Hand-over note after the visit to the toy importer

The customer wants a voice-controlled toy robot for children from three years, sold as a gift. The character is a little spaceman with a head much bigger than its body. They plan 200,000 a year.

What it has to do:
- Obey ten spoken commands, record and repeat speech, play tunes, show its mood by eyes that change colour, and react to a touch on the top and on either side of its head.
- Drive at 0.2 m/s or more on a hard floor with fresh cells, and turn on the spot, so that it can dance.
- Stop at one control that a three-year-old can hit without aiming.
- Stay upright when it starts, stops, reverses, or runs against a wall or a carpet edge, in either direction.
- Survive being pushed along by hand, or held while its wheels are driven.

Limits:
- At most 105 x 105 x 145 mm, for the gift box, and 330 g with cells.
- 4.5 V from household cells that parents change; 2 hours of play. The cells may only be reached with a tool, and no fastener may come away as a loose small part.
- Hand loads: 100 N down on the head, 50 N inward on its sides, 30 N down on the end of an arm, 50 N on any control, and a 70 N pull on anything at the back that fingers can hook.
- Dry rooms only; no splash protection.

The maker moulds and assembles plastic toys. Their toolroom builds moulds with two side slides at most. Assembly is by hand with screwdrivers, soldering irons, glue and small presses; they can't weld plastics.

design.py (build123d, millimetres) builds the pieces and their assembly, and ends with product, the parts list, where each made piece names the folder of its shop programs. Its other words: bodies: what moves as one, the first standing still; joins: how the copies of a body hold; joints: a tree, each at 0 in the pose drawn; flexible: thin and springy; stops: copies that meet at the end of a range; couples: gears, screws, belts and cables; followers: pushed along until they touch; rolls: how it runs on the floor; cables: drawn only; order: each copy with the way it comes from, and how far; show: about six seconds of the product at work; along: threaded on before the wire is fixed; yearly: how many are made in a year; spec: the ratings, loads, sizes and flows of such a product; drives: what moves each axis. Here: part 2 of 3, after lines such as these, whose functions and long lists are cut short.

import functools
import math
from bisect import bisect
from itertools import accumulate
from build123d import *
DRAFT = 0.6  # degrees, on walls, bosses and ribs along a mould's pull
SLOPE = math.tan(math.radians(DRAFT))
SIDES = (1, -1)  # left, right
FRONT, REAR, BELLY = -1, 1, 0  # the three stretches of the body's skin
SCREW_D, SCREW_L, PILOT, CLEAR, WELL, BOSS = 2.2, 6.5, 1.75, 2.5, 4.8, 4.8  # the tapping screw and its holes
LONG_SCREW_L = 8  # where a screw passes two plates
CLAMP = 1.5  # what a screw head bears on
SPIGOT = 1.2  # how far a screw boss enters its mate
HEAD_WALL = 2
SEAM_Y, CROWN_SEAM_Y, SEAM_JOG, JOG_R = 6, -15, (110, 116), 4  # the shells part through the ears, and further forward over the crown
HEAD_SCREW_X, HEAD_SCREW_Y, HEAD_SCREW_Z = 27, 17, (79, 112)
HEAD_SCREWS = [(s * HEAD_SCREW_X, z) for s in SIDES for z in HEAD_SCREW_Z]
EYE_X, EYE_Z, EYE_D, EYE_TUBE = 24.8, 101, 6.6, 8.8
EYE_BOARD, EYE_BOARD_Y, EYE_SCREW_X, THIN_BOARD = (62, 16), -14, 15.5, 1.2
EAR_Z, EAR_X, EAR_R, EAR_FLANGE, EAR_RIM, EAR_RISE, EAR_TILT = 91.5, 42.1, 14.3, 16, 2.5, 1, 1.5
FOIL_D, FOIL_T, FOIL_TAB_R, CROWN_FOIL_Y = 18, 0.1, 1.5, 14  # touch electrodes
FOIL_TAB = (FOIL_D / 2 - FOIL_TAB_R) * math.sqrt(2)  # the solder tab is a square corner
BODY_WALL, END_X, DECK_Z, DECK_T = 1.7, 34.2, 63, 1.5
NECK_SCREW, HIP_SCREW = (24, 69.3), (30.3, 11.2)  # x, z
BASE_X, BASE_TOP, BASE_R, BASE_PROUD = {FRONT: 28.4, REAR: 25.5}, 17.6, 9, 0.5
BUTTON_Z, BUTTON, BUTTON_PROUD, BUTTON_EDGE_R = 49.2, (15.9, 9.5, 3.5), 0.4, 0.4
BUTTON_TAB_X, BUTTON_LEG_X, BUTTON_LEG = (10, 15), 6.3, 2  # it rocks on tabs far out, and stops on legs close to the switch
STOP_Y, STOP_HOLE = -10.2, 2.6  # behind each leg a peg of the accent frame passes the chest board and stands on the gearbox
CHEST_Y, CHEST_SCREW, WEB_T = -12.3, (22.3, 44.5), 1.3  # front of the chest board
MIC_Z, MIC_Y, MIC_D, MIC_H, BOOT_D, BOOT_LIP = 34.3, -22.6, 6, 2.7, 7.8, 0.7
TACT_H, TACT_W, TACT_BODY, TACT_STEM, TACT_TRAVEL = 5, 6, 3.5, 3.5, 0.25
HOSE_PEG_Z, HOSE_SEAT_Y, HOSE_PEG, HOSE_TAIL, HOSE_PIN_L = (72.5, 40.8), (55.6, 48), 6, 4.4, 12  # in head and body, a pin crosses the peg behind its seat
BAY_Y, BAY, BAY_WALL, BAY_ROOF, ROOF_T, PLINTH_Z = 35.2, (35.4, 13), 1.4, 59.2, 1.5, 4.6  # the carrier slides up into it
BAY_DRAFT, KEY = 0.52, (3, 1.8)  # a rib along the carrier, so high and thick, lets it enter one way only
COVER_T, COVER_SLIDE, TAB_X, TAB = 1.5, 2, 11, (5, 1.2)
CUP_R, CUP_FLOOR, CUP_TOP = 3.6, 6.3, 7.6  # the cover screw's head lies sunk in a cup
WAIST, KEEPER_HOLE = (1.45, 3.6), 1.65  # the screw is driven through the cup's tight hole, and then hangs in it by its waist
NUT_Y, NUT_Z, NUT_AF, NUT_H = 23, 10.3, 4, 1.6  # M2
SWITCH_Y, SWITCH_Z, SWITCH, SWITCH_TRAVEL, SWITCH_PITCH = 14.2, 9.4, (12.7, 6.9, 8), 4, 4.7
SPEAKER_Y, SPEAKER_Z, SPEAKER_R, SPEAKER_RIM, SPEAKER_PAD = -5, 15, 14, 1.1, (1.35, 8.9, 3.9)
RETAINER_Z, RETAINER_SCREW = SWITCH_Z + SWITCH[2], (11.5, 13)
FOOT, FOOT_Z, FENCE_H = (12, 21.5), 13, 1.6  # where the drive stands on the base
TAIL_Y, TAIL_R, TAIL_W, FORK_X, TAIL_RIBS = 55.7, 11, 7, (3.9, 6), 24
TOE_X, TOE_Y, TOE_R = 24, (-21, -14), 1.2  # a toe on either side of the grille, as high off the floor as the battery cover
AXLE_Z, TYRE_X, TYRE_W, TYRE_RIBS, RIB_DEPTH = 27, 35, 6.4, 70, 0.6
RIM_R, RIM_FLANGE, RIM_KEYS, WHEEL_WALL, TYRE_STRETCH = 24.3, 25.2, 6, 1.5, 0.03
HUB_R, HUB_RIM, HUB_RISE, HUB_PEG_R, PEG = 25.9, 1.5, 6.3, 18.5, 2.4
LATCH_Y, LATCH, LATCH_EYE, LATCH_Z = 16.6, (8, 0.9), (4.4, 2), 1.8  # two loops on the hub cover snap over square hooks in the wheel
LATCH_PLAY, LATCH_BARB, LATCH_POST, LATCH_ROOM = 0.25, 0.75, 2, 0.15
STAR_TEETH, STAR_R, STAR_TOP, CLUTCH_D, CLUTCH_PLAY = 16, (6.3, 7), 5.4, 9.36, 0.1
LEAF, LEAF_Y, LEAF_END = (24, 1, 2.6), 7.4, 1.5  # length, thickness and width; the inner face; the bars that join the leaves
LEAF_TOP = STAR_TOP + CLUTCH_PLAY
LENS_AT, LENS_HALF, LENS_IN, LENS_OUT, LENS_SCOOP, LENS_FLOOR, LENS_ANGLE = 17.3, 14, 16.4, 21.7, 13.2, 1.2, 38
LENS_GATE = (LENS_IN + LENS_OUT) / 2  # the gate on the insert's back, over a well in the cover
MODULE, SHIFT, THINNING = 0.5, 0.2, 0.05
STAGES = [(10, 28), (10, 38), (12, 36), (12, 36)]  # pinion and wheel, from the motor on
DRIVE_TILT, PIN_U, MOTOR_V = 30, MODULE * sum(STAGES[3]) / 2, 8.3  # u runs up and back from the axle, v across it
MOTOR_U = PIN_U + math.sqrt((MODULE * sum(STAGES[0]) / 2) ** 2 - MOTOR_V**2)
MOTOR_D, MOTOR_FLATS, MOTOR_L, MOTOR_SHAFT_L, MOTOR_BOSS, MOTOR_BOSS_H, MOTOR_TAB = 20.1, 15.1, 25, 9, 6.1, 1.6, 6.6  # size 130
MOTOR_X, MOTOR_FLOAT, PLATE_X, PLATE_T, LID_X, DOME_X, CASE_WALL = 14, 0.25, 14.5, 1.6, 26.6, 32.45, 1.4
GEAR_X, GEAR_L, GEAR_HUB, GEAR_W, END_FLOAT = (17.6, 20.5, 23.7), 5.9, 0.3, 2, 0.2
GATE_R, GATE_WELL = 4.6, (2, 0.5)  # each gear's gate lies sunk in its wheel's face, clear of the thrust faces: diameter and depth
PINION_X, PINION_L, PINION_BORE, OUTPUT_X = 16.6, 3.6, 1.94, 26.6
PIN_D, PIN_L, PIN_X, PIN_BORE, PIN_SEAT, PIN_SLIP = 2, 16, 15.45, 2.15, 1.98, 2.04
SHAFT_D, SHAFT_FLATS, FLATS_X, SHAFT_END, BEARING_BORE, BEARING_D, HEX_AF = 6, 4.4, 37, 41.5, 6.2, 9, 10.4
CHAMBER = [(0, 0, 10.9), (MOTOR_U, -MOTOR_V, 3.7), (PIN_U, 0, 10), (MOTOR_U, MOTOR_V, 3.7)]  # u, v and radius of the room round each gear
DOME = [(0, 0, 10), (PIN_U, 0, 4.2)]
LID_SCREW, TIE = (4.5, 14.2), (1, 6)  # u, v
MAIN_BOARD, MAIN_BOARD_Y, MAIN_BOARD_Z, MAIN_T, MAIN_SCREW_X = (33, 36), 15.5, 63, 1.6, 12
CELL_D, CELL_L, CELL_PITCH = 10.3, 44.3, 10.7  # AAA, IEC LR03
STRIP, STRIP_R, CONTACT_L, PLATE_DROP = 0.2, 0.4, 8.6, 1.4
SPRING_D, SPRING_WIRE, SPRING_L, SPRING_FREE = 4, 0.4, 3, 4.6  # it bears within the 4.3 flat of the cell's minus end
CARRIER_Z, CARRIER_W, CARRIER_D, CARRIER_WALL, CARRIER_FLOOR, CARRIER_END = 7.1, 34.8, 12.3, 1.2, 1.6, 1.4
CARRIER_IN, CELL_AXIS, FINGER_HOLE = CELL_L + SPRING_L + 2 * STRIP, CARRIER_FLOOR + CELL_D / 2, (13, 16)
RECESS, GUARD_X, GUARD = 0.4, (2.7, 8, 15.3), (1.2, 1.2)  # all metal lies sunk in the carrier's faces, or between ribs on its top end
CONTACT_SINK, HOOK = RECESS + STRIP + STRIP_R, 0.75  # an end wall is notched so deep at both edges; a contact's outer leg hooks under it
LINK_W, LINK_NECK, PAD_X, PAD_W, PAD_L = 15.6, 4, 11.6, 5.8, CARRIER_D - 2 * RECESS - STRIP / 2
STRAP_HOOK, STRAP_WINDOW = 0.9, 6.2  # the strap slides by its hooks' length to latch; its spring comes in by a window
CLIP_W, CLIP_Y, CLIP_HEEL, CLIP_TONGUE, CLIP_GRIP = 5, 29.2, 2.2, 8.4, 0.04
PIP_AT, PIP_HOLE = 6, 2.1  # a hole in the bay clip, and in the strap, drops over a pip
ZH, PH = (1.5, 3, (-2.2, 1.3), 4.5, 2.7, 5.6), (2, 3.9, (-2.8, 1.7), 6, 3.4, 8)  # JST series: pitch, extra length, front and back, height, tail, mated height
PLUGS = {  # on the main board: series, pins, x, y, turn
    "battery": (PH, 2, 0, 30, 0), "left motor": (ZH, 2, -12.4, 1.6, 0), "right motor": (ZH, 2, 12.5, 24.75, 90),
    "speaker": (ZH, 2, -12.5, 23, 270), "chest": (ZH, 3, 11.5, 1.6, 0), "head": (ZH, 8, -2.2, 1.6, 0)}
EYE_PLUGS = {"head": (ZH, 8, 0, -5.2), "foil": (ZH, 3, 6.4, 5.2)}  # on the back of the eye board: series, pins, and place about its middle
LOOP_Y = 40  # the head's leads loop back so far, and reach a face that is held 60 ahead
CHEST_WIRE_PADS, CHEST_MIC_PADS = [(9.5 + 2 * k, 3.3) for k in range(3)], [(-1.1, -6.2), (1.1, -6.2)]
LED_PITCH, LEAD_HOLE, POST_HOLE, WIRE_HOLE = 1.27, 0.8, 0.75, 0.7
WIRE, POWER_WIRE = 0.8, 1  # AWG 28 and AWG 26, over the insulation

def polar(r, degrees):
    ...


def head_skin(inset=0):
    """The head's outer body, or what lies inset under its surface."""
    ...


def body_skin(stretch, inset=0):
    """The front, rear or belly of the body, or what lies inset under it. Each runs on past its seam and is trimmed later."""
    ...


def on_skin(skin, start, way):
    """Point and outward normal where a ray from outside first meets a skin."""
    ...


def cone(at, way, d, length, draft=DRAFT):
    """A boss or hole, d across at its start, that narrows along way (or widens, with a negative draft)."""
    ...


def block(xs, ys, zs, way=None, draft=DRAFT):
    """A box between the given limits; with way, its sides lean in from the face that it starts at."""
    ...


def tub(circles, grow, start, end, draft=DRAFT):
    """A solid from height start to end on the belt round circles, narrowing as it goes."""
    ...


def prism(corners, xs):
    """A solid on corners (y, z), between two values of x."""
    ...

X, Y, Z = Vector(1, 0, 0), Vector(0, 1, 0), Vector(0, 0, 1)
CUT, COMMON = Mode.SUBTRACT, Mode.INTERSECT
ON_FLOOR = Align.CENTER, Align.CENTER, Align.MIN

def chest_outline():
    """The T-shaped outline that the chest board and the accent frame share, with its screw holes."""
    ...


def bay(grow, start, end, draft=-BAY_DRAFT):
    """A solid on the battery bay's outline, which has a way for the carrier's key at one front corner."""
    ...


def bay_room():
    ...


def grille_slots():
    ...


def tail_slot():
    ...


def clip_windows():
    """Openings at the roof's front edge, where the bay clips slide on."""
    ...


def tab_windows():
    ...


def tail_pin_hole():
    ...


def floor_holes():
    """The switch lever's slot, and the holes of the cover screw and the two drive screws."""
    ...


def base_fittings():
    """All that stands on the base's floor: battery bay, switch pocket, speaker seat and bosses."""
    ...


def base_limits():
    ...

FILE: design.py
def make_base():
    fittings, cover_z = base_fittings(), PLINTH_Z + COVER_T
    with BuildPart() as room:
        add(body_skin(BELLY, BODY_WALL - BASE_PROUD))
        add(fittings, mode=CUT)
    with BuildPart() as base:
        add(body_skin(BELLY, -BASE_PROUD))
        add(bay(BAY_WALL + 0.7, PLINTH_Z, BASE_TOP, -DRAFT))  # the bay's mouth
        cheek = [(BAY_Y + 6.8, 8.5, 1), (TAIL_Y, TAIL_R, 3.3), (TAIL_Y + 0.5, BASE_TOP + 2, 3), (BAY_Y + 6.8, BASE_TOP + 2, 1)]
        add((Plane.YZ * tub(cheek, 0, -10, 10, 0)) & block((-FORK_X[1], FORK_X[1]), (BAY_Y, 70), (PLINTH_Z, 25), Z, -DRAFT))  # the tail wheel's fork
        add([tub([(s * TOE_X, y, TOE_R) for y in TOE_Y], 0, BASE_TOP, PLINTH_Z) for s in SIDES])  # toes that land before the robot falls on its face
        add(base_limits(), mode=COMMON)
        add(room.part, mode=CUT)
        add(fittings & block((-30, 30), (0, 50), (BASE_TOP - 2, 70)))
        add(fittings & block((-30, 30), (-13, 0), (SPEAKER_Z - 1, 70)))
        add([bay_room(), tail_slot(), tail_pin_hole(), grille_slots(), *clip_windows(), *tab_windows(), *floor_holes()], mode=CUT)
        add(block((-BAY[0] / 2 - 0.5, BAY[0] / 2 + KEY[0] + 0.5), (BAY_Y - 10, BAY_Y - BAY[1] / 2 + 1), (0, cover_z)), mode=CUT)  # the cover slides in from the front
        add(block((-SWITCH[0] / 2 - 0.1, SWITCH[0] / 2 + 0.1), (SWITCH_Y - SWITCH[1] / 2 - 0.1, SWITCH_Y + SWITCH[1] / 2 + 0.1), (SWITCH_Z, SWITCH_Z + 5), Z, -DRAFT), mode=CUT)
        with BuildSketch(Plane.XY.offset(NUT_Z)):
            with Locations((0, NUT_Y)):
                RegularPolygon(NUT_AF / 2 + 0.06, 6, major_radius=False)
        extrude(amount=4, taper=-DRAFT, mode=CUT)
        for s in SIDES:
            add(cone((s * FOOT[0], FOOT[1], FOOT_Z - CLAMP), -Z, WELL, 8, -DRAFT), mode=CUT)
            add(cone((s * RETAINER_SCREW[0], RETAINER_SCREW[1], RETAINER_Z), -Z, PILOT, 8.5), mode=CUT)
        with BuildSketch(*(Plane.YZ.offset(s * PAD_X) for s in SIDES)):  # ramped pips that hold the bay clips
            with Locations((CLIP_Y + PIP_AT, BAY_ROOF + ROOF_T)):
                Polygon((-0.7, 0), (0.7, 0), (0.7, 0.5), (0.4, 0.5), align=None)
        extrude(amount=0.6, both=True)
    return base.part


def make_speaker_retainer():
    """A ring on the speaker's rim, with a tail that holds down the power switch and the cover's nut."""
    over_nut = NUT_Z + NUT_H + 0.25
    with BuildPart() as retainer:
        with BuildSketch(Plane.XY.offset(RETAINER_Z)):
            with Locations((0, SPEAKER_Y)):
                Circle(SPEAKER_R)
            with Locations((0, RETAINER_SCREW[1] - 2)):
                RectangleRounded(2 * RETAINER_SCREW[0] + 5, 14, 2.5)
            with Locations((0, NUT_Y - 2.5)):
                RectangleRounded(16, 11, 2.5)
            with Locations((0, SPEAKER_Y)):
                Circle(SPEAKER_R - 1.8, mode=CUT)
            with Locations((0, SWITCH_Y)):
                SlotOverall(2 * SWITCH_PITCH + 3.4, 3, mode=CUT)
            with Locations(*((s * RETAINER_SCREW[0], RETAINER_SCREW[1]) for s in SIDES)):
                Circle(CLEAR / 2, mode=CUT)
        extrude(amount=CLAMP)
        with BuildSketch(Plane.XY.offset(RETAINER_Z)):
            with Locations((0, SPEAKER_Y)):
                Circle(SPEAKER_R)
                Circle(SPEAKER_R - 1.8, mode=CUT)
        extrude(amount=SPEAKER_Z + SPEAKER_RIM - RETAINER_Z)
        add(cone((0, NUT_Y, over_nut), Z, BOSS, RETAINER_Z - over_nut, -DRAFT))
        add(cone((0, NUT_Y, over_nut), Z, CLEAR, RETAINER_Z + CLAMP - over_nut, -DRAFT), mode=CUT)
    return retainer.part


def make_battery_cover():
    top, rear = PLINTH_Z + COVER_T, BAY_Y + BAY[1] / 2 + 0.3
    with BuildPart() as cover:
        add(bay(0.3, top, PLINTH_Z, DRAFT))
        add(tub([(0, NUT_Y, CUP_R + 0.1), (0, BAY_Y - 3, 7)], 0, top, PLINTH_Z))
        add(cone((0, NUT_Y, top), Z, 2 * CUP_R, CUP_TOP - top))
        add([cone((0, NUT_Y, CUP_FLOOR), -Z, WELL - 0.2, CUP_FLOOR - PLINTH_Z, -DRAFT), cone((0, NUT_Y, CUP_FLOOR), Z, KEEPER_HOLE, CUP_TOP - CUP_FLOOR, 0)], mode=CUT)
        for s in SIDES:  # tabs that hook into the bay's rear wall, and ribs that carry the cells
            add(block((s * (TAB_X - TAB[0] / 2), s * (TAB_X + TAB[0] / 2)), (rear - 2, rear + 1.5), (top - 0.2, CARRIER_Z)))
            add(block((s * (TAB_X + 1), s * (TAB_X + 2.2)), (BAY_Y - 4, rear - 2), (top, CARRIER_Z)))
    return cover.part


def carrier_place():
    """The carrier's own z runs from its floor toward its open side, and its y along the cells."""
    return Location(Plane((0, BAY_Y + CARRIER_D / 2, CARRIER_Z + CARRIER_END + CARRIER_IN / 2), x_dir=X, z_dir=-Y))


def end_wall(z):
    """How far from the carrier's middle the inside of an end wall lies, at a height z over its back."""
    return CARRIER_IN / 2 + (z - CELL_AXIS) * SLOPE


def carrier_room():
    half_w, half_l = CARRIER_W / 2 - CARRIER_WALL, end_wall(CARRIER_D)
    return block((-half_w, half_w), (-half_l, half_l), (CARRIER_FLOOR, CARRIER_D), -Z)


def make_cell_carrier():
    half_w, half_l = CARRIER_W / 2, end_wall(CARRIER_D) + CARRIER_END
    with BuildPart() as carrier:
        add(block((-half_w, half_w), (-half_l, half_l), (0, CARRIER_D), -Z))
        add(block((half_w - 1, half_w + KEY[0]), (0.1 - half_l, half_l - 0.1), (CARRIER_D - KEY[1], CARRIER_D)))  # the key
        for x in (s * x for x in GUARD_X for s in SIDES):  # ribs keep coins and keys off the pads
            add(block((x - GUARD[0] / 2, x + GUARD[0] / 2), (half_l - 1, half_l + GUARD[1]), (0, CARRIER_D), -Z))
        add(carrier_room(), mode=CUT)
        for s in SIDES:  # ridges between the cells
            add(block((s * CELL_PITCH / 2 - 0.5, s * CELL_PITCH / 2 + 0.5), (-16, 16), (CARRIER_FLOOR, CARRIER_FLOOR + 2.6), Z))
        with BuildSketch():  # a finger pushes the cells out here
            RectangleRounded(*FINGER_HOLE, 2)
        extrude(amount=CELL_AXIS, taper=-DRAFT, mode=CUT)
        add(contact_seats() + strap_seats(), mode=CUT)
        for end, x, width in carrier_notches():  # the hooks' seats
            add(block((x - width / 2 - 0.1, x + width / 2 + 0.1), (end * (half_l - HOOK - 0.2), end * (half_l + 1)), (0, CONTACT_SINK)), mode=CUT)
        add(prism([(-0.7, 0), (-0.4, 0), (0.7, RECESS + STRIP), (-0.7, RECESS + STRIP)], (PAD_X - 0.6, PAD_X + 0.6)))  # the strap's pip; its square face keeps the strap from sliding off its hooks
    return carrier.part


def carrier_notches():
    """End, middle and width of the seats of the two links and the plus contact."""
    return [(1, CELL_PITCH / 2, LINK_NECK), (-1, -CELL_PITCH / 2, LINK_NECK), (1, -PAD_X, PAD_W)]


def contact_seats():
    """The notches in the end walls' rims, each with a ramp that opens a contact's hook."""
    outer, low = CARRIER_IN / 2 + CARRIER_END, CARRIER_D - CONTACT_SINK
    section = [(outer - 3, low), (outer - HOOK, low), (outer + 0.2, low - HOOK - 0.2), (outer + 0.2, CARRIER_D), (outer - 3, CARRIER_D)]
    return [prism([(end * y, z) for y, z in section], (x - width / 2 - 0.1, x + width / 2 + 0.1)) for end, x, width in carrier_notches()]


def strap_seats():
    """The strap's groove along the carrier's back, the window for its spring, and the notches for its two hooks; edges under a bend are broken."""
    deep, bevel = RECESS + STRIP, STRIP_R
    low, high, rim = end_wall(0), end_wall(CARRIER_D), CARRIER_D - deep
    groove = [(-low, 0), (low + 2, 0), (low + 2, deep + bevel + 0.6), (low + CARRIER_END - bevel, deep), (STRAP_WINDOW - low, deep), (STRAP_WINDOW - low, CELL_AXIS), (-CARRIER_IN / 2, CELL_AXIS)]
    notches = [[(face - 2, rim), (face - bevel, rim), (face + 0.1, rim - bevel - 0.1), (face + 0.1, CARRIER_D), (face - 2, CARRIER_D)] for face in (-high, high + CARRIER_END)]
    return [prism(section, (PAD_X - PAD_W / 2 - 0.1, PAD_X + PAD_W / 2 + 0.1)) for section in (groove, *notches)]


def strip(corners, width):
    """Bent strip along corners (y, z) of its middle line, width across x."""
    with BuildPart() as bent:
        with BuildLine(Plane.YZ) as line:
            FilletPolyline(*corners, radius=STRIP_R + STRIP / 2)
        with BuildSketch(Plane(line.wire() @ 0, x_dir=X, z_dir=line.wire() % 0)):
            Rectangle(width, STRIP)
        sweep(path=line.wire())
    return bent.part


def contact_corners():
    """A strip that rises inside an end wall, which stands from y = 0 to CARRIER_END, crosses it below z = 0, runs down its outside and hooks under it."""
    near, far = -STRIP / 2, CARRIER_END + STRIP / 2
    return [(near, -CONTACT_L), (near, -STRIP / 2), (far, -STRIP / 2), (far, -PAD_L), (far - HOOK, -PAD_L)]


def make_cell_link():
    with BuildPart() as link:
        add(strip(contact_corners(), LINK_NECK))
        add(block((-LINK_W / 2, LINK_W / 2), (-STRIP, 0), (-PLATE_DROP, -CONTACT_L)))
    return link.part


def make_plus_contact():
    with BuildPart() as contact:
        add(strip(contact_corners(), PAD_W))
    return contact.part


def strap_corners():
    """In the carrier: a leg inside the lower end wall, the run along the back and a leg outside the upper wall; each leg hooks over its wall's rim."""
    back, rim = RECESS + STRIP / 2, CARRIER_D - RECESS - STRIP / 2
    lower = [(STRIP / 2 - end_wall(z), z) for z in (rim, back)]
    upper = [(end_wall(z) + CARRIER_END + STRIP / 2, z) for z in (back, rim)]
    return [(lower[0][0] - STRAP_HOOK, rim), *lower, *upper, (upper[1][0] - STRAP_HOOK, rim)]


def make_minus_strap():
    """It takes the last cell's minus round the outside of the carrier to a pad on the top end, so that no cell can reach it but by its spring."""
    with BuildPart() as strap:
        add(strip(strap_corners(), PAD_W))
        Cylinder(PIP_HOLE / 2, 1, align=ON_FLOOR, mode=CUT)
    return strap.part


def clip_corners():
    """The bay clip, as a U over the roof's edge; its tongue presses 0.1 deep on the carrier's pad."""
    dip = BAY_ROOF - (CARRIER_Z + CARRIER_IN + 2 * CARRIER_END + STRIP)
    under, over = CLIP_GRIP - STRIP / 2, ROOF_T - CLIP_GRIP + STRIP / 2
    return [(-dip, -CLIP_HEEL - CLIP_TONGUE), (under, -CLIP_HEEL), (under, -STRIP / 2), (over, -STRIP / 2), (over, -PIP_AT - PIP_HOLE)]


def make_bay_clip():
    with BuildPart() as clip:
        add(strip(clip_corners(), CLIP_W))
        add(cone((0, ROOF_T / 2, -PIP_AT), Y, PIP_HOLE, ROOF_T, 0), mode=CUT)
    return clip.part


def make_cell_spring():
    """The coil's envelope with its cell in place; it is wound to SPRING_FREE."""
    with BuildPart() as spring:
        Cylinder(SPRING_D / 2, SPRING_L, align=ON_FLOOR)
        Cylinder(SPRING_D / 2 - SPRING_WIRE, SPRING_L, align=ON_FLOOR, mode=CUT)
    return spring.part


# ---------------------------------------------------------------- drive and wheels

def drive_plane(side):
    """One side's gear train: x is u, y is v, and z runs outward along the axle."""
    return Plane((0, 0, AXLE_Z), x_dir=(0, *polar(1, 90 - DRIVE_TILT)), z_dir=side * X)


def teeth(count, shift):
    """An involute spur outline with a tooth on +x, thinned for backlash."""
    pitch, pressure = MODULE * count / 2, math.radians(20)
    base, tip, root = pitch * math.cos(pressure), pitch + MODULE * (1 + shift), pitch - MODULE * (1.25 - shift)
    involute = lambda a: math.tan(a) - a
    at_pitch = (math.pi / 2 + 2 * shift * math.tan(pressure)) / count - THINNING / (2 * pitch)
    half = lambda r: math.degrees(at_pitch + involute(pressure) - involute(math.acos(min(base / r, 1))))
    start = max(base, root)
    edges = []
    for k in range(count):
        flank = lambda r, way, k=k: Vector(*polar(r, 360 * k / count + way * half(r)))
        edges += [Edge.make_three_point_arc(*(flank(r, way) for r in (start, (start + tip) / 2, tip))) for way in SIDES]
        edges += [Edge.make_line(flank(root, way), flank(start, way)) for way in SIDES if start > root]
        edges += [Edge.make_line(flank(tip, -1), flank(tip, 1)), Edge.make_line(flank(root, 1), flank(root, -1, k + 1))]
    return Face(Wire(edges))


def make_motor_pinion():
    with BuildPart() as pinion:
        extrude(teeth(STAGES[0][0], SHIFT), amount=PINION_L, dir=Z)
        Cylinder(PINION_BORE / 2, PINION_L, align=ON_FLOOR, mode=CUT)  # pressed on the motor's shaft
    return pinion.part


def gate_well():
    return cone((GATE_R, 0, GEAR_HUB), Z, *GATE_WELL, 15)


def compound_gear(stage):
    """The wheel of one stage and the pinion of the next, free on a steel pin."""
    with BuildPart() as gear:
        Cylinder(2.3, GEAR_HUB, align=ON_FLOOR)
        extrude(Pos(0, 0, GEAR_HUB) * teeth(STAGES[stage][1], -SHIFT), amount=GEAR_W, dir=Z)
        extrude(Pos(0, 0, GEAR_HUB + GEAR_W) * teeth(STAGES[stage + 1][0], SHIFT), amount=GEAR_L - GEAR_HUB - GEAR_W, dir=Z)
        Cylinder(PIN_BORE / 2, GEAR_L, align=ON_FLOOR, mode=CUT)
        add(gate_well(), mode=CUT)
    return gear.part


def make_first_gear():
    return compound_gear(0)


def make_second_gear():
    return compound_gear(1)


def make_third_gear():
    return compound_gear(2)


def flatted(grow, start, end):
    """The end of the output shaft, with its two flats."""
    d = SHAFT_D - 2 * SLOPE * (FLATS_X - GEAR_X[2] - GEAR_L)
    return cone((0, 0, start), Z, d + 2 * grow, end - start) & block((-5, 5), (-SHAFT_FLATS / 2 - grow, SHAFT_FLATS / 2 + grow), (start, end), Z)


def make_output_gear():
    """Gear and wheel shaft in one; it runs in the gearbox lid and on the end of the axle pin."""
    shoulder = GEAR_X[2] + GEAR_L - OUTPUT_X
    with BuildPart() as gear:
        Cylinder(2.3, GEAR_HUB, align=ON_FLOOR)
        extrude(Pos(0, 0, GEAR_HUB) * teeth(STAGES[3][1], -SHIFT), amount=shoulder - 2 * GEAR_HUB, dir=Z)
        add(cone((0, 0, shoulder), -Z, BEARING_D, GEAR_HUB, 0))
        add(cone((0, 0, shoulder), Z, SHAFT_D, FLATS_X - OUTPUT_X - shoulder))
        add(flatted(-0.05, FLATS_X - OUTPUT_X, SHAFT_END - OUTPUT_X) & cone((0, 0, SHAFT_END - OUTPUT_X), -Z, SHAFT_FLATS - 0.6, 6, -45))  # with a lead-in
        add(cone((0, 0, SHAFT_END - OUTPUT_X), -Z, PILOT, SHAFT_END - OUTPUT_X), mode=CUT)
        Cylinder(PIN_BORE / 2, PIN_X + PIN_L - OUTPUT_X + 0.3, align=ON_FLOOR, mode=CUT)
        add(gate_well(), mode=CUT)
    return gear.part


def can_outline(grow, z, v=0, u=0):
    """The motor's section, round with two flats."""
    r, flat = MOTOR_D / 2 + grow, MOTOR_FLATS / 2 + grow
    reach = math.sqrt(r * r - flat * flat)
    edges = [Edge.make_three_point_arc((u + s * reach, v - s * flat, z), (u + s * r, v, z), (u + s * reach, v + s * flat, z)) for s in SIDES]
    return Wire(edges + [Edge.make_line((u + s * reach, v + s * flat, z), (u - s * reach, v + s * flat, z)) for s in SIDES])


def post_pilots(side):
    """Pilot holes for the screws of the main board, above, and of the base, below."""
    return [cone((side * MAIN_SCREW_X, MAIN_BOARD_Y, MAIN_BOARD_Z), -Z, PILOT, SCREW_L), cone((side * FOOT[0], FOOT[1], FOOT_Z), Z, PILOT, SCREW_L)]


def gear_case(side):
    """A plate with the gear chamber outside and half of both motor sleeves inside."""
    face, lean = PLATE_X + PLATE_T, PLATE_X * SLOPE
    with BuildPart() as case:
        add(tub(CHAMBER, CASE_WALL + 0.1, PLATE_X, LID_X))
        for s in SIDES:
            add(Solid.make_loft([can_outline(CASE_WALL - lean, 0, s * MOTOR_V, MOTOR_U), can_outline(CASE_WALL, PLATE_X, s * MOTOR_V, MOTOR_U)], ruled=True))
            add(Solid.make_loft([can_outline(CASE_WALL, PLATE_X, s * MOTOR_V, MOTOR_U), can_outline(CASE_WALL - 0.05, face, s * MOTOR_V, MOTOR_U)], ruled=True))
            add(tub([(LID_SCREW[0], s * LID_SCREW[1], BOSS / 2), (LID_SCREW[0] + 1, s * (LID_SCREW[1] - 3), 2)], 0.1, PLATE_X, LID_X))
        stop = block((0, side * PLATE_X), (STOP_Y - (PLATE_X - BUTTON_LEG_X) * SLOPE, -4), (BUTTON_Z - 1, BUTTON_Z + 1), -side * X)
        add(Location(drive_plane(side)).inverse() * stop)  # this rib takes a hard press on the chest button
        add(tub(CHAMBER, 0, face, LID_X, -DRAFT), mode=CUT)
        for s in SIDES:
            add(Solid.make_loft([can_outline(0.05 + lean, 0, s * MOTOR_V, MOTOR_U), can_outline(0.05, PLATE_X, s * MOTOR_V, MOTOR_U)], ruled=True), mode=CUT)
            add(cone((LID_SCREW[0], s * LID_SCREW[1], LID_X), -Z, PILOT, LID_X - face - 2), mode=CUT)
            stop = -MOTOR_V + s * (MOTOR_FLATS / 2 - 0.9)  # ribs behind the other motor's end cap
            add(block((MOTOR_U - 0.7, MOTOR_U + 0.7), (stop - 1.3, stop + 1.3), (MOTOR_L - MOTOR_X + MOTOR_FLOAT, PLATE_X), -Z))
        add(block((MOTOR_U + 8, MOTOR_U + 13), (-MOTOR_V - 2.2, -MOTOR_V + 2.2), (0, PLATE_X), Z), mode=CUT)  # the other motor's leads leave here
        add(cone((MOTOR_U, MOTOR_V, MOTOR_X), Z, MOTOR_BOSS + 4, PLATE_X - MOTOR_X, 0))  # this seat keeps the shaft's end clear of the third gear
        add(cone((MOTOR_U, MOTOR_V, MOTOR_X), Z, MOTOR_BOSS + 0.15, face - MOTOR_X, 0), mode=CUT)
        for u, gear_x, seat in ((PIN_U, GEAR_X[0], PIN_SLIP), (0, GEAR_X[1], PIN_SEAT)):  # the plain pin lies between two blind holes, the axle's knurled pin is pressed in
            add(cone((u, 0, gear_x - END_FLOAT), -Z, 4.6, gear_x - END_FLOAT - face, -DRAFT))
            add(cone((u, 0, PIN_X), Z, seat, 6, 0), mode=CUT)
            add(cone((u, 0, gear_x - END_FLOAT), -Z, seat + 0.6, 0.4, 45), mode=CUT)
        add(cone((*TIE, -PLATE_X), Z, BOSS, 2 * PLATE_X, -DRAFT))  # a tie that reaches across to the other plate
        add(cone((*TIE, -PLATE_X), Z, PILOT, SCREW_L), mode=CUT)
        add(cone((*TIE, face), -Z, 3, face + PLATE_X - SCREW_L - CLAMP), mode=CUT)
        add(cone((TIE[0], -TIE[1], PLATE_X), Z, CLEAR, PLATE_T, 0), mode=CUT)
    with BuildPart() as mounted:
        add(drive_plane(side) * case.part)
        plate = Plane.YZ.offset(side * PLATE_X)
        ledge = [(MAIN_BOARD_Y - 7, 51), (MAIN_BOARD_Y + 6, 45), (MAIN_BOARD_Y + 6, MAIN_BOARD_Z), (MAIN_BOARD_Y - 6, MAIN_BOARD_Z)]
        leg = [(FOOT[1] - BOSS / 2 - 2, FOOT_Z), (FOOT[1] + BOSS / 2, FOOT_Z), (FOOT[1] + BOSS / 2, 33), (FOOT[1] - 7, 33), (FOOT[1] - 7, 23)]
        with BuildSketch(plate):
            Polygon(*ledge, align=None)
            Polygon(*leg, align=None)
        extrude(amount=side * PLATE_T, dir=X)
        for x, y, z in ((MAIN_SCREW_X, MAIN_BOARD_Y, MAIN_BOARD_Z - SCREW_L - 1), (FOOT[0], FOOT[1], FOOT_Z)):  # posts for board and base
            post = tub([(side * x, y, BOSS / 2 - 0.1), (side * (PLATE_X + 3), y, BOSS / 2)], 0, z - 1, z + SCREW_L + 2, 0)
            add(post & block((0, side * PLATE_X), (0, 40), (z, z + SCREW_L + 1), -side * X))
        add(post_pilots(side), mode=CUT)
    return mounted.part


def make_left_gear_case():
    return gear_case(1)


def make_right_gear_case():
    return gear_case(-1)


def make_gearbox_lid():
    """It closes the gear chamber and carries the wheel's bearing, whose hexagon lies in the seam of the body shells and ends as the wheel's inner shoulder."""
    thrust, ceiling = GEAR_X[2] + GEAR_L + END_FLOAT, DOME_X - 1.6
    with BuildPart() as spigot:  # three arcs, clear of the gears, that enter the chamber
        add(tub(CHAMBER, 0.06, LID_X, LID_X - SPIGOT, 8))
        add(tub(CHAMBER, -0.88, LID_X, LID_X - SPIGOT, 0), mode=CUT)
        add([block((0, MOTOR_U - 1), (-20, 20), (0, LID_X)), block((0, 30), (0.5 - MOTOR_V, MOTOR_V - 0.5), (0, LID_X))], mode=CUT)
    with BuildPart() as lid:
        add(tub(CHAMBER, CASE_WALL, LID_X, LID_X + CLAMP))
        add(spigot.part)
        for s in SIDES:
            add(tub([(LID_SCREW[0], s * LID_SCREW[1], BOSS / 2), (LID_SCREW[0] + 1, s * (LID_SCREW[1] - 3), 2)], 0, LID_X, LID_X + CLAMP))
            add(cone((LID_SCREW[0], s * LID_SCREW[1], LID_X), Z, CLEAR, CLAMP, 0), mode=CUT)
        add(tub(DOME, CASE_WALL, LID_X, DOME_X))
        add(tub(DOME, 0, LID_X, ceiling), mode=CUT)
        with BuildSketch(Plane.XY.offset(DOME_X)):
            RegularPolygon(HEX_AF / 2, 6, major_radius=False, rotation=DRIVE_TILT)
        extrude(amount=TYRE_X - END_FLOAT - DOME_X)
        add(cone((0, 0, thrust), Z, BEARING_D, FLATS_X - END_FLOAT - thrust))
        add(cone((PIN_U, 0, thrust), Z, 4.6, ceiling - thrust, -DRAFT))
        add([cone((0, 0, thrust), Z, BEARING_BORE, 15), cone((PIN_U, 0, thrust), Z, PIN_SLIP, PIN_X + PIN_L + 0.05 - thrust, 0)], mode=CUT)
        add([cone((0, 0, thrust), Z, BEARING_BORE + 0.6, 0.5, 45), cone((PIN_U, 0, thrust), Z, PIN_D + 0.7, 0.5, 45)], mode=CUT)  # lead-ins
    return lid.part


def star_corners(z=LEAF_TOP - LEAF[2] / 2):
    """The outline of the clutch's star on the wheel, with a gap on each axis. It has its true size at the middle of the leaves, and a degree of draft."""
    step, (root, tip) = 360 / STAR_TEETH, (r + (LEAF_TOP - LEAF[2] / 2 - z) * math.tan(math.radians(1)) for r in STAR_R)
    return [(*polar(r, (k + share) * step), z) for k in range(STAR_TEETH) for r, share in ((root, 0.06), (tip, 0.44), (tip, 0.56), (root, 0.94))]


def make_wheel():
    """z = 0 is its inner face. It runs on the clutch's hub, hidden by tyre and hub cover."""
    wall, post, ribs = WHEEL_WALL, LATCH_Y + LATCH_PLAY, LEAF_TOP - LEAF[2] - CLUTCH_PLAY
    with BuildPart() as star:
        add(Solid.make_loft([Wire.make_polygon(star_corners(z)) for z in (0, STAR_TOP)], ruled=True))
        add(cone((0, 0, STAR_TOP), -Z, 2 * STAR_R[0] + 0.2, STAR_TOP, -45), mode=COMMON)  # lead-in
    with BuildPart() as wheel:
        with BuildSketch(Plane.XZ):
            Polygon((0, 0), (RIM_FLANGE, 0), (RIM_FLANGE - 0.05, 1), (RIM_R + 0.03, 1), (RIM_R - 0.03, TYRE_W), (RIM_R - wall, TYRE_W), (RIM_R - wall - 0.1, wall), (0, wall), align=None)
            with Locations((LEAF[0] / 2 + LEAF_END / 2, wall)):  # a ring under the ends of the clutch keeps the wheel square
                Trapezoid(1.1, ribs - wall, 88, align=(Align.CENTER, Align.MIN))
        revolve(axis=Axis.Z)
        add(star.part)
        with PolarLocations(0, RIM_KEYS):
            add(block((RIM_R - 0.5, RIM_R + 0.7), (-1, 1), (1, TYRE_W), Z))  # keys that drive the tyre
            add(block((STAR_R[0] - 0.5, RIM_R - 1), (-0.5, 0.5), (wall, ribs - 0.1), Z))  # spokes
        with PolarLocations(HUB_PEG_R, 3, 60):  # sockets for the hub cover's pegs
            add(cone((0, 0, wall), Z, PEG + 2.8, TYRE_W - wall))
            add(cone((0, 0, wall), Z, PEG + 0.12, TYRE_W, -DRAFT), mode=CUT)
        for s in SIDES:  # a window lets each loop of the hub cover flex
            add(block((-LATCH[0] / 2 - 0.3, LATCH[0] / 2 + 0.3), (s * (LATCH_Y - LATCH[1] - LATCH_BARB), s * post), (0, wall)), mode=CUT)
        with BuildSketch(Plane.YZ):  # hooks: 30 degrees to go on, and square to hold
            Polygon((post, wall), (post + LATCH_POST, wall), (post + LATCH_POST - 0.5, LATCH_Z + 1.7), (post, LATCH_Z + 1.7),
                    (post - LATCH_BARB, LATCH_Z + 0.4), (post - LATCH_BARB, LATCH_Z + LATCH_ROOM), (post, LATCH_Z + LATCH_ROOM), align=None)
            mirror(about=Plane.YZ)
        extrude(amount=LATCH_EYE[0] / 2 - 0.2, both=True)
        add([cone((0, 0, STAR_TOP), -Z, CLUTCH_D + 0.12, STAR_TOP), cone((0, 0, STAR_TOP), -Z, CLUTCH_D + 0.7, 0.5, 45)], mode=CUT)
    return wheel.part


def make_clutch():
    """It is keyed and screwed to the output shaft, and drives the wheel by a nose on each of two leaves. z = 0 is the wheel's inner face."""
    hub, end, (length, thick, wide) = FLATS_X - TYRE_X, SHAFT_END - TYRE_X, LEAF
    root, tip = (Vector(corner) for corner in star_corners()[:2])
    foot = root + (tip - root) * ((LEAF_Y - root.X) / (tip.X - root.X))
    with BuildPart() as clutch:
        with BuildSketch(Plane.XY.offset(LEAF_TOP)):
            RectangleRounded(length + 2 * LEAF_END, 2 * (LEAF_Y + thick), 1.8)
            RectangleRounded(length, 2 * LEAF_Y, 0.8, mode=CUT)
            with PolarLocations(0, 2, 90):
                Polygon((root.X, root.Y), (root.X, -root.Y), (foot.X, -foot.Y), (foot.X, foot.Y), align=None)
        extrude(amount=-wide)
        with BuildSketch(Plane.XY.offset(LEAF_TOP)):  # a bar over the star carries the leaves' ends
            Rectangle(length + 2 * LEAF_END, CLUTCH_D + 0.6)
        extrude(amount=WHEEL_WALL)
        add([cone((0, 0, LEAF_TOP), -Z, CLUTCH_D, LEAF_TOP - hub), cone((0, 0, LEAF_TOP), Z, BEARING_D, end + CLAMP - LEAF_TOP)])
        add(flatted(0, hub, end), mode=CUT)
        Cylinder(CLEAR / 2, 30, mode=CUT)
    return clutch.part

def ribbed(radius, count, depth):
    """A tread's outline, with count ribs across it."""
    step = 360 / count
    return Face(Wire.make_polygon([polar(r, (k + share) * step) for k in range(count) for r, share in ((radius, -0.28), (radius, 0.28), (radius - depth, 0.36), (radius - depth, 0.64))]))


def make_tyre():
    bore = RIM_R * (1 - TYRE_STRETCH)
    with BuildPart() as tyre:
        extrude(ribbed(AXLE_Z, TYRE_RIBS, RIB_DEPTH), amount=TYRE_W, dir=Z, taper=0)
        with BuildSketch(Plane.XZ):  # bore, and the rebate for the rim's flange
            Polygon((0, 0), (RIM_FLANGE + 0.1, 0), (RIM_FLANGE + 0.05, 1), (bore + 0.05, 1), (bore - 0.05, TYRE_W), (0, TYRE_W), align=None)
        revolve(axis=Axis.Z, mode=CUT)
        with PolarLocations(0, RIM_KEYS):
            add(block((bore - 1, RIM_R + 0.75), (-1.05, 1.05), (1, TYRE_W), Z), mode=CUT)
    return tyre.part


def lens(inner, grow, z):
    """The hub insert's outline: two arcs between the ends of a chord, with blunt tips."""
    tips = [[Vector(LENS_AT + t * (0.5 + grow), s * (LENS_HALF + grow), z) for t in SIDES] for s in SIDES]
    return Wire([Edge.make_three_point_arc(tips[1][0], (LENS_OUT + grow, 0, z), tips[0][0]), Edge.make_line(*tips[0]),
                 Edge.make_three_point_arc(tips[0][1], (inner - grow, 0, z), tips[1][1]), Edge.make_line(tips[1][1], tips[1][0])])


def hub_dome(inset):
    radius = ((HUB_R - 0.6) ** 2 + (HUB_RISE - HUB_RIM) ** 2) / (2 * (HUB_RISE - HUB_RIM))
    return Solid.make_sphere(radius - inset, Plane((0, 0, HUB_RISE - radius)), 45, 90)


def latch_eyes():
    """The openings in the hub cover's two loops."""
    low = LATCH_Z - TYRE_W
    return [block((-LATCH_EYE[0] / 2, LATCH_EYE[0] / 2), (s * (LATCH_Y - LATCH[1] - 0.3), s * 2 * HUB_R), (low, low + LATCH_EYE[1])) for s in SIDES]


def make_hub_cover():
    with BuildPart() as room:
        add(cone((0, 0, 0), Z, 2 * (HUB_R - WHEEL_WALL - 0.5), HUB_RISE))
        add(hub_dome(WHEEL_WALL), mode=COMMON)
        add(Solid.make_loft([lens(LENS_IN + 0.5, 1.3, 0), lens(LENS_SCOOP - 1.8, 1.5, HUB_RISE)], ruled=True), mode=CUT)  # floor under the insert
    with BuildPart() as cover:
        add(cone((0, 0, 0), Z, 2 * HUB_R, HUB_RISE + 1, 2))
        add(hub_dome(0), mode=COMMON)
        fillet(cover.edges().filter_by(GeomType.CIRCLE).filter_by(lambda e: e.radius > HUB_R - 1 and e.radius < HUB_R - 0.01), 0.8)
        add(room.part, mode=CUT)
        add(Solid.make_loft([lens(LENS_IN, 0.1, LENS_FLOOR), lens(LENS_SCOOP - 1.3, 0.4, HUB_RISE)], ruled=True), mode=CUT)
        add(cone((LENS_GATE, 0, LENS_FLOOR), -Z, *GATE_WELL, 15), mode=CUT)
        with PolarLocations(HUB_PEG_R, 3, 60):
            add(cone((0, 0, -4), Z, PEG - 0.03, 7, -DRAFT))
        ring = SHAFT_END + CLAMP + 0.05 - TYRE_X - TYRE_W  # it bears on the clutch, round the screw's head
        add(cone((0, 0, ring), Z, 7.4, HUB_RISE - 1 - ring, -DRAFT) - cone((0, 0, ring), Z, 5.6, HUB_RISE))
        for s in SIDES:  # loops
            add(block((-LATCH[0] / 2, LATCH[0] / 2), (s * (LATCH_Y - LATCH[1]), s * LATCH_Y), (LATCH_Z - TYRE_W - 1.5, HUB_RISE - 2.9), Z, -DRAFT))
        add(latch_eyes(), mode=CUT)
    return cover.part


def make_hub_insert():
    with BuildPart() as insert:
        add(Solid.make_loft([lens(LENS_IN, 0, LENS_FLOOR), lens(LENS_IN, -0.1, HUB_RISE)], ruled=True))
        add(hub_dome(0.4), mode=COMMON)
    return insert.part


def make_tail_wheel():
    with BuildPart() as wheel:
        extrude(Pos(0, 0, -TAIL_W / 2 + 0.5) * ribbed(TAIL_R, TAIL_RIBS, 0.3), amount=TAIL_W - 1, dir=Z)
        for s in SIDES:
            add(cone((0, 0, s * 1.8), s * Z, 2 * TAIL_R - 4.4, TAIL_W, -2), mode=CUT)
            add(cone((0, 0, 0), s * Z, 5.4, TAIL_W / 2, 1))
        Cylinder(PIN_BORE / 2 + 0.03, TAIL_W, mode=CUT)
    return wheel.part


# ---------------------------------------------------------------- boards

def plug_place(name):
    """The middle of a socket's pin row, on top of the main board."""
    _, _, x, y, turn = PLUGS[name]
    return Location((x, y, MAIN_BOARD_Z + MAIN_T), (0, 0, turn))


def pin_row(series, pins):
    return [(series[0] * (k - (pins - 1) / 2), 0) for k in range(pins)]


def plug_pins(name):
    return [(plug_place(name) * Pos(*spot)).position for spot in pin_row(*PLUGS[name][:2])]


def eye_plug_pins(name):
    """A socket's pins, about the eye board's middle."""
    series, pins, x, y = EYE_PLUGS[name]
    return [(x + along, y) for along, _ in pin_row(series, pins)]


def make_main_board():
    with BuildPart() as board:
        with BuildSketch():
            RectangleRounded(*MAIN_BOARD, 1.5)
            with GridLocations(2 * MAIN_SCREW_X, 0, 2, 1):
                Circle(CLEAR / 2, mode=CUT)
            with Locations(*((pin.X, pin.Y - MAIN_BOARD_Y) for name in PLUGS for pin in plug_pins(name))):
                Circle(POST_HOLE / 2, mode=CUT)
        extrude(amount=MAIN_T)
    return board.part


def make_eye_board():
    with BuildPart() as board:
        with BuildSketch():
            RectangleRounded(*EYE_BOARD, 1.5)
            with GridLocations(2 * EYE_SCREW_X, 0, 2, 1):
                Circle(CLEAR / 2, mode=CUT)
            with GridLocations(2 * EYE_X, 0, 2, 1), GridLocations(LED_PITCH, 0, 4, 1):
                Circle(LEAD_HOLE / 2, mode=CUT)
            with Locations(*(pin for name in EYE_PLUGS for pin in eye_plug_pins(name))):
                Circle(POST_HOLE / 2, mode=CUT)
        extrude(amount=THIN_BOARD)
    return board.part


def make_chest_board():
    with BuildPart() as board:
        with BuildSketch():
            add(chest_outline())
            with Locations(*CHEST_WIRE_PADS, *CHEST_MIC_PADS):
                Circle(WIRE_HOLE / 2, mode=CUT)
            with GridLocations(2 * BUTTON_LEG_X, 0, 2, 1):
                Circle(STOP_HOLE / 2, mode=CUT)
        extrude(amount=THIN_BOARD)
    return board.part


# ---------------------------------------------------------------- bought parts

def pan_screw(d, length, tip, head_d, head_h):
    """A pan head with a cross recess on z = 0; tip is the length and end diameter of the point."""
    with BuildPart() as screw:
        with BuildSketch(Plane.XZ) as half:
            Polygon((0, -length), (tip[1] / 2, -length), (d / 2, tip[0] - length), (d / 2, 0), (head_d / 2, 0), (head_d / 2, head_h), (0, head_h), align=None)
            fillet(half.vertices().group_by(Axis.Y)[-1].sort_by(Axis.X)[-1], 0.8)
        revolve(axis=Axis.Z)
        with Locations((0, 0, head_h)), PolarLocations(0, 2, angular_range=180):
            Box(d, 0.5, head_h, mode=CUT)
    return screw.part


def make_tapping_screw(length=SCREW_L):
    return pan_screw(SCREW_D, length, (1.76, 0.4), 4.2, 1.83)


def make_long_screw():
    return make_tapping_screw(LONG_SCREW_L)


def make_cover_screw():
    """M2 x 6, threaded only beyond its waist."""
    with BuildPart() as screw:
        add(pan_screw(2, 6, (0.24, 1.5), 4, 1.6))
        add(cone((0, 0, 0), -Z, 3, WAIST[1], 0) - cone((0, 0, 0), -Z, *WAIST, 0), mode=CUT)
    return screw.part


def make_cover_nut():
    with BuildPart() as nut:
        with BuildSketch():
            RegularPolygon(NUT_AF / 2, 6, major_radius=False)
            Circle(1, mode=CUT)
        extrude(amount=NUT_H)
    return nut.part


def dowel(length):
    with BuildPart() as pin:
        Cylinder(PIN_D / 2, length, align=ON_FLOOR)
        chamfer(pin.edges().filter_by(GeomType.CIRCLE), 0.2)
    return pin.part


def make_gear_pin():
    return dowel(PIN_L)


def make_axle_pin():
    return dowel(PIN_L)  # its knurl, 2.2 across and 4 long, is left plain


def make_tail_pin():
    return dowel(2 * FORK_X[1])  # its knurl, 2.2 across and 2 long, is left plain


def make_hose_pin():
    return dowel(HOSE_PIN_L)


def make_cell():
    with BuildPart() as cell:
        Cylinder(CELL_D / 2, CELL_L - 1.2, align=ON_FLOOR)
        fillet(cell.edges().filter_by(GeomType.CIRCLE), 0.45)
        Cylinder(1.85, CELL_L, align=ON_FLOOR)
    return cell.part


def make_motor():
    """The can's front lies on z = 0, and the shaft points to +z."""
    cap, hanging = 5, (Align.CENTER, Align.CENTER, Align.MAX)
    with BuildPart() as motor:
        extrude(Face(can_outline(0, 0)), amount=MOTOR_L - cap, dir=-Z)
        fillet(motor.faces().sort_by(Axis.Z)[-1].edges(), 0.9)
        extrude(Face(can_outline(-0.5, cap - MOTOR_L)), amount=cap, dir=-Z)  # plastic end cap
        Cylinder(MOTOR_BOSS / 2, MOTOR_BOSS_H, align=ON_FLOOR)
        Cylinder(PIN_D / 2 + 0.02, 5.2, mode=CUT)
        with Locations((0, 0, -MOTOR_L)):
            Cylinder(MOTOR_BOSS / 2, 1.5, align=hanging)  # rear bearing
            with GridLocations(2 * MOTOR_TAB, 0, 2, 1):
                Box(0.4, 2, 3, align=hanging)  # terminals
    return motor.part


def make_motor_shaft():
    with BuildPart() as shaft:
        add(cone((0, 0, -2.5), Z, PIN_D, MOTOR_SHAFT_L + 2.5, 0))
        chamfer(shaft.edges().group_by(Axis.Z)[-1], 0.2)
    return shaft.part


def make_speaker():
    """The rim's front lies on z = 0; the sound goes to +z and the terminals lie at -y."""
    rim, floor, cup, gasket, tray, depth = SPEAKER_R - 2, 11, 6.75, 0.6, 3.1, 5
    with BuildPart() as speaker:
        with BuildSketch(Plane.XZ):  # gasket, basket, magnet cup, dome and cone
            Polygon((rim, 0), (SPEAKER_R, 0), (SPEAKER_R, -SPEAKER_RIM), (rim - 0.3, -SPEAKER_RIM), (floor + 0.4, -tray), (cup, -tray), (cup, -depth), (0, -depth),
                    (0, -gasket), (2.5, -0.9), (4.9, -1.8), (rim - 2.8, -0.35), (rim, -0.35), align=None)
        revolve(axis=Axis.Z)
        add(block((-2.6, 2.6), (-SPEAKER_PAD[1] - 1.8, -SPEAKER_PAD[1] + 1.8), (-tray, -SPEAKER_PAD[2] + 0.2)))  # terminal board
        add([cone((s * SPEAKER_PAD[0], -SPEAKER_PAD[1], -SPEAKER_PAD[2]), Z, 2.1, 0.2, 0) for s in SIDES])
    return speaker.part


def make_microphone():
    """Its back lies on z = 0, and the sound enters from +z."""
    with BuildPart() as capsule:
        Cylinder(MIC_D / 2, MIC_H, align=ON_FLOOR)
        fillet(capsule.edges().filter_by(GeomType.CIRCLE), 0.2)
        Cylinder(2.2, MIC_H + 0.2, align=ON_FLOOR)  # dust cloth
        add([cone((x, 0, 0), -Z, 1.3, 0.2, 0) for x, _ in CHEST_MIC_PADS])  # solder pads
    return capsule.part


def make_power_switch():
    length, width, height = SWITCH
    with BuildPart() as body:
        Box(length - 0.4, width - 0.4, height, align=ON_FLOOR)
        add(block((-length / 2, length / 2), (-width / 2, width / 2), (0.8, height)))  # steel frame
        with Locations((0, 0, height)):
            Box(2 * SWITCH_TRAVEL + 0.2, 3.2, 2, mode=CUT)
        with Locations((0, 0, -1.2)), GridLocations(SWITCH_PITCH, 0, 3, 1):
            Box(1.2, 0.4, 4)
    return body.part


def make_power_switch_lever():
    with BuildPart() as lever:
        add(block((-SWITCH_TRAVEL, 0), (-1.5, 1.5), (SWITCH[2] - 0.95, SWITCH[2] + 4)))
    return lever.part


def make_push_switch():
    side = TACT_W / 2
    leg = [(side - 0.3, 1), (side - 0.3, 1.3), (side + 0.7, 1.3), (side + 0.7, 0.3), (side + 1.5, 0.3), (side + 1.5, 0), (side + 0.4, 0), (side + 0.4, 1)]
    with BuildPart() as body:
        Box(TACT_W, TACT_W, TACT_BODY, align=ON_FLOOR)
        with Locations((0, 0, TACT_BODY)):
            Cylinder(TACT_STEM / 2 + 0.1, 2.6, mode=CUT)
        with BuildSketch(*(Plane.XZ.offset(s * 2.25) for s in SIDES)):
            Polygon(*leg[::-1], align=None)
            mirror(about=Plane.YZ)
        extrude(amount=0.35, both=True)
    return body.part


def make_push_switch_plunger():
    with BuildPart() as plunger:
        add(cone((0, 0, TACT_BODY - 0.8), Z, TACT_STEM, TACT_H - TACT_BODY + 0.8, 0))
        chamfer(plunger.faces().sort_by(Axis.Z)[-1].edges(), 0.15)
    return plunger.part


def make_eye_led():
    with BuildPart() as led:
        Cylinder(2.5, 8.6, align=ON_FLOOR)
        fillet(led.edges().group_by(Axis.Z)[-1], 2.45)
        Cylinder(2.9, 1, align=ON_FLOOR)
        with Locations((0, 0, -2)), GridLocations(LED_PITCH, 0, 4, 1):
            Box(0.5, 0.5, 4)
    return led.part


def socket_room(series, pins, gap):
    """The inside of a socket with its keyway, less gap."""
    pitch, extra, (front, back), height, _, _ = series
    half = (pitch * (pins - 1) + extra) / 2 - 0.5 - gap
    return block((-half, half), (front + 0.5 + gap, back - 0.5 - gap), (1.2, height)) + block((gap - 0.6, 0.6 - gap), (front, 0), (1.2, height))


def socket(series, pins):
    pitch, extra, ys, height, tail, _ = series
    half = (pitch * (pins - 1) + extra) / 2
    with BuildPart() as header:
        add(block((-half, half), ys, (0, height)))
        add(socket_room(series, pins, 0), mode=CUT)
        add([cone((x, y, -tail), Z, 0.5, tail + height - 0.8, 0) for x, y in pin_row(series, pins)])
    return header.part


def plug(series, pins):
    pitch, extra, (front, back), height, _, mated = series
    half = (pitch * (pins - 1) + extra) / 2
    with BuildPart() as housing:
        add(socket_room(series, pins, 0.03))
        add(block((-half, half), (front + 0.5, back - 0.3), (height, mated)))
        add([cone((x, y, 0), Z, 0.5, height, 0) for x, y in pin_row(series, pins)], mode=CUT)
    return housing.part


def make_battery_socket():
    return socket(PH, 2)


def make_battery_plug():
    return plug(PH, 2)


def make_two_way_socket():
    return socket(ZH, 2)


def make_two_way_plug():
    return plug(ZH, 2)


def make_chest_socket():
    return socket(ZH, 3)


def make_chest_plug():
    return plug(ZH, 3)


def make_head_socket():
    return socket(ZH, 8)


def make_head_plug():
    return plug(ZH, 8)


def make_foil_socket():
    return socket(ZH, 3)


def make_foil_plug():
    return plug(ZH, 3)


# ---------------------------------------------------------------- places

def facing(at, way):
    """The place whose z points along way from at, and whose x stays the robot's where it can."""
    return Location(Plane(at, x_dir=X if abs(Vector(way).X) < 0.5 else Y, z_dir=way))


def in_drive(side, u, v, x, turn=0):
    return Location(drive_plane(side)) * Location((u, v, x), (0, 0, turn))


def gear_places(side):
    """Motor pinion, first, second, third and output gear, each turned so that its teeth mesh with the next."""
    spots = [(MOTOR_U, MOTOR_V, PINION_X), (PIN_U, 0, GEAR_X[0]), (0, 0, GEAR_X[1]), (PIN_U, 0, GEAR_X[2]), (0, 0, OUTPUT_X)]
    turns = [side * (LENS_ANGLE + DRIVE_TILT)]
    for (pinion, wheel), small, large in reversed(list(zip(STAGES, spots, spots[1:]))):
        line = math.degrees(math.atan2(small[1] - large[1], small[0] - large[0]))
        turns.insert(0, (line + 180 + (180 - (turns[0] - line) * wheel) / pinion) % 360)
    return [in_drive(side, *spot, turn) for spot, turn in zip(spots, turns)]


def on_axle(side, x):
    return in_drive(side, 0, 0, x, side * (LENS_ANGLE + DRIVE_TILT))


def ear_place(side):
    out, down = polar(1, -EAR_TILT)
    return facing((side * EAR_X, SEAM_Y, EAR_Z), (side * out, 0, down))


def foil_places():
    """Left ear, crown, right ear. The crown's tab points toward the eye board."""
    point, normal = on_skin(head_skin(HEAD_WALL), (0, CROWN_FOIL_Y, 150), -Z)
    left, right = (ear_place(s) * Pos(0, 0, EAR_RIM - 1 - FOIL_T) for s in SIDES)
    return [left, facing(point - normal * (FOIL_T + 0.02), normal) * Rot(0, 0, -90), right]


def contact_place(end, x):
    """Where a contact sits on the carrier's upper (1) or lower (-1) end wall."""
    return carrier_place() * Location((x, end * CARRIER_IN / 2, CELL_AXIS), (0, 0, 90 - 90 * end)) * Rot(-DRAFT, 0, 0) * Pos(0, 0, CARRIER_D - RECESS - CELL_AXIS)


def cell_place(k):
    """The minus end's contact face of cell -1, 0 or 1; the middle one stands on its head."""
    way = 1 if k else -1
    return carrier_place() * facing((k * CELL_PITCH, way * (STRIP - CARRIER_IN / 2), CELL_AXIS), way * Y)


EYE_PLACE = facing((0, EYE_BOARD_Y + THIN_BOARD, EYE_Z), -Y)
EYE_SOCKETS = {name: EYE_PLACE * Location((x, y, 0), (180, 0, 0)) for name, (_, _, x, y) in EYE_PLUGS.items()}
CHEST_PLACE = facing((0, CHEST_Y + THIN_BOARD, BUTTON_Z), -Y)
SWITCH_PLACE = facing((0, SWITCH_Y, RETAINER_Z), -Z)
MIC_BACK = MIC_Y + BOOT_LIP + MIC_H
TWO_WAY = ["left motor", "right motor", "speaker"]
SCREWS = {
    "tie": [in_drive(s, TIE[0], -TIE[1], PLATE_X + PLATE_T) for s in SIDES],
    "lid": [in_drive(s, LID_SCREW[0], t * LID_SCREW[1], LID_X + CLAMP) for s in SIDES for t in SIDES],
    "retainer": [Pos(s * RETAINER_SCREW[0], RETAINER_SCREW[1], RETAINER_Z + CLAMP) for s in SIDES],
    "drive": [facing((s * FOOT[0], FOOT[1], FOOT_Z - CLAMP), -Z) for s in SIDES],
    "main board": [Pos(s * MAIN_SCREW_X, MAIN_BOARD_Y, MAIN_BOARD_Z + MAIN_T) for s in SIDES],
    "hip": [facing((s * HIP_SCREW[0], SPIGOT + CLAMP, HIP_SCREW[1]), Y) for s in SIDES],
    "neck": [facing((s * NECK_SCREW[0], -CLAMP, NECK_SCREW[1]), -Y) for s in SIDES],
    "eye board": [facing((s * EYE_SCREW_X, EYE_BOARD_Y + THIN_BOARD, EYE_Z), Y) for s in SIDES],
    "head": [facing((x, HEAD_SCREW_Y + CLAMP, z), Y) for x, z in HEAD_SCREWS],
    "wheel": [on_axle(s, SHAFT_END + CLAMP) for s in SIDES]}


def screws(use):
    """The names of the tapping screws that serve one use."""
    uses = [name for name, places in SCREWS.items() for _ in places]
    return [f"Screw-{k + 1}" for k, name in enumerate(uses) if name == use]


# ---------------------------------------------------------------- wiring

def wire(corners, colour, d=WIRE):
    """A lead along straight runs between corners, with bends of three diameters' radius."""
    points = [Vector(corner) for corner in corners]
    ways = [(b - a).normalized() for a, b in zip(points, points[1:])]
    stations = [(points[0], ways[0])]
    for corner, come, go in zip(points[1:], ways, ways[1:]):
        reach = 3.1 * d * math.tan(math.radians(come.get_angle(go)) / 2)
        stations += [(corner - come * reach, come), (corner + go * reach, go)]
    stations.append((points[-1], ways[-1]))
    return {"d": d, "finish": f"{colour} plastic", "through": [["frame", [round(v, 2) for v in at], [round(v, 3) for v in way]] for at, way in stations]}


def over_to(name, pin, x, y):
    """The last corners of a lead that rises past the main board at x, y and drops into its plug."""
    top = plug_pins(name)[pin] + Z * PLUGS[name][0][5]
    return [(x, y, top.Z + 4), top + 4 * Z, top]


def harness():
    front_gap, side_gap, rear_gap = MAIN_BOARD_Y - MAIN_BOARD[1] / 2 - 1.2, MAIN_BOARD[0] / 2 + 1.2, MAIN_BOARD_Y + MAIN_BOARD[1] / 2 + 1.6
    on_clip, on_tag, lane = BAY_ROOF + ROOF_T + STRIP - CLIP_GRIP + POWER_WIRE / 2, RETAINER_Z + 2.5, BAY_Y - BAY[1] / 2 - BAY_WALL - 1.3
    leads = [
        wire([(-PAD_X, CLIP_Y + 3, on_clip), (-PAD_X, lane, on_clip), (-PAD_X, lane, 54), (-side_gap - 3, lane, 46), (-side_gap - 3, lane, on_tag), (0, lane, on_tag), (0, SWITCH_Y + 0.2, on_tag)], "red", POWER_WIRE),
        wire([(-SWITCH_PITCH, SWITCH_Y + 0.2, on_tag), (-SWITCH_PITCH, lane - 1.3, on_tag), (-side_gap - 1.3, lane - 1.3, on_tag), *over_to("battery", 0, -side_gap - 1.3, lane - 1.3)], "red", POWER_WIRE),
        wire([(PAD_X, CLIP_Y + 1, on_clip), (PAD_X, rear_gap, on_clip), *over_to("battery", 1, PAD_X, rear_gap)], "black", POWER_WIRE)]
    for pin, (s, colour) in enumerate(((-1, "red"), (1, "black"))):
        tag = lambda side, u: in_drive(side, u, MOTOR_V - side * s * 1.4, PLATE_X - MOTOR_L - 1.9 + s * 0.75).position
        turn, y = tag(1, 32.7 + s), plug_pins("right motor")[pin].Y
        leads.append(wire([tag(1, MOTOR_U + s * MOTOR_TAB), turn, (turn.X, front_gap, turn.Z), *over_to("left motor", pin, turn.X, front_gap)], colour))
        leads.append(wire([tag(-1, MOTOR_U + s * MOTOR_TAB), tag(-1, 33.5), (side_gap, y, 59), *over_to("right motor", pin, side_gap, y)], colour))
        x, y, z, low = -s * SPEAKER_PAD[0], plug_pins("speaker")[pin].Y, SPEAKER_Z + SPEAKER_PAD[2] + WIRE / 2 + 0.05, lane - 0.8 - s * 0.6
        leads.append(wire([(x, SPEAKER_Y + SPEAKER_PAD[1], z), (x, 9, z), (x, 15, z + 3.7), (x, low, z + 3.7), (-side_gap, low, z + 3.7), (-side_gap, low, 34), (-side_gap, y, 42), *over_to("speaker", pin, -side_gap, y)], colour))
        x, z = CHEST_MIC_PADS[pin][0], BUTTON_Z + CHEST_MIC_PADS[pin][1]
        leads.append(wire([(x, MIC_BACK + 0.2, MIC_Z), (x, MIC_BACK + 3.2, MIC_Z), (x, MIC_BACK + 3.2, z), (x, CHEST_Y, z)], colour))
    for pin, (pad, colour) in enumerate(zip(CHEST_WIRE_PADS, ("white", "black", "yellow"))):
        start, x = (CHEST_PLACE * Pos(*pad)).position, plug_pins("chest")[pin].X
        leads.append(wire([start, start + 3.2 * Y, (x, front_gap, 60), *over_to("chest", pin, x, front_gap)], colour))
    eye_plug = lambda name: [(EYE_PLACE * Pos(*pin, -ZH[5])).position for pin in eye_plug_pins(name)]
    for pin, end, colour in zip(plug_pins("head"), eye_plug("head"), ("red", "black", "orange", "green", "blue", "yellow", "white", "grey")):
        rise = pin + 14 * Z
        leads.append(wire([pin + Z * ZH[5], rise, (pin.X, LOOP_Y, rise.Z), (end.X, LOOP_Y, end.Z), end], colour))
    for foil, end, s in zip(foil_places(), eye_plug("foil")[::-1], (1, 0, -1)):
        tab = (foil * Pos(FOIL_TAB, 0, 0)).position
        clear = Vector(s * HEAD_SCREW_X, tab.Y, tab.Z) if s else tab - 8 * Z
        leads.append(wire([tab, clear, (clear.X, LOOP_Y, clear.Z), (end.X + 10 * s, LOOP_Y, end.Z), (end.X, LOOP_Y - 10, end.Z), end], "white"))
    return leads
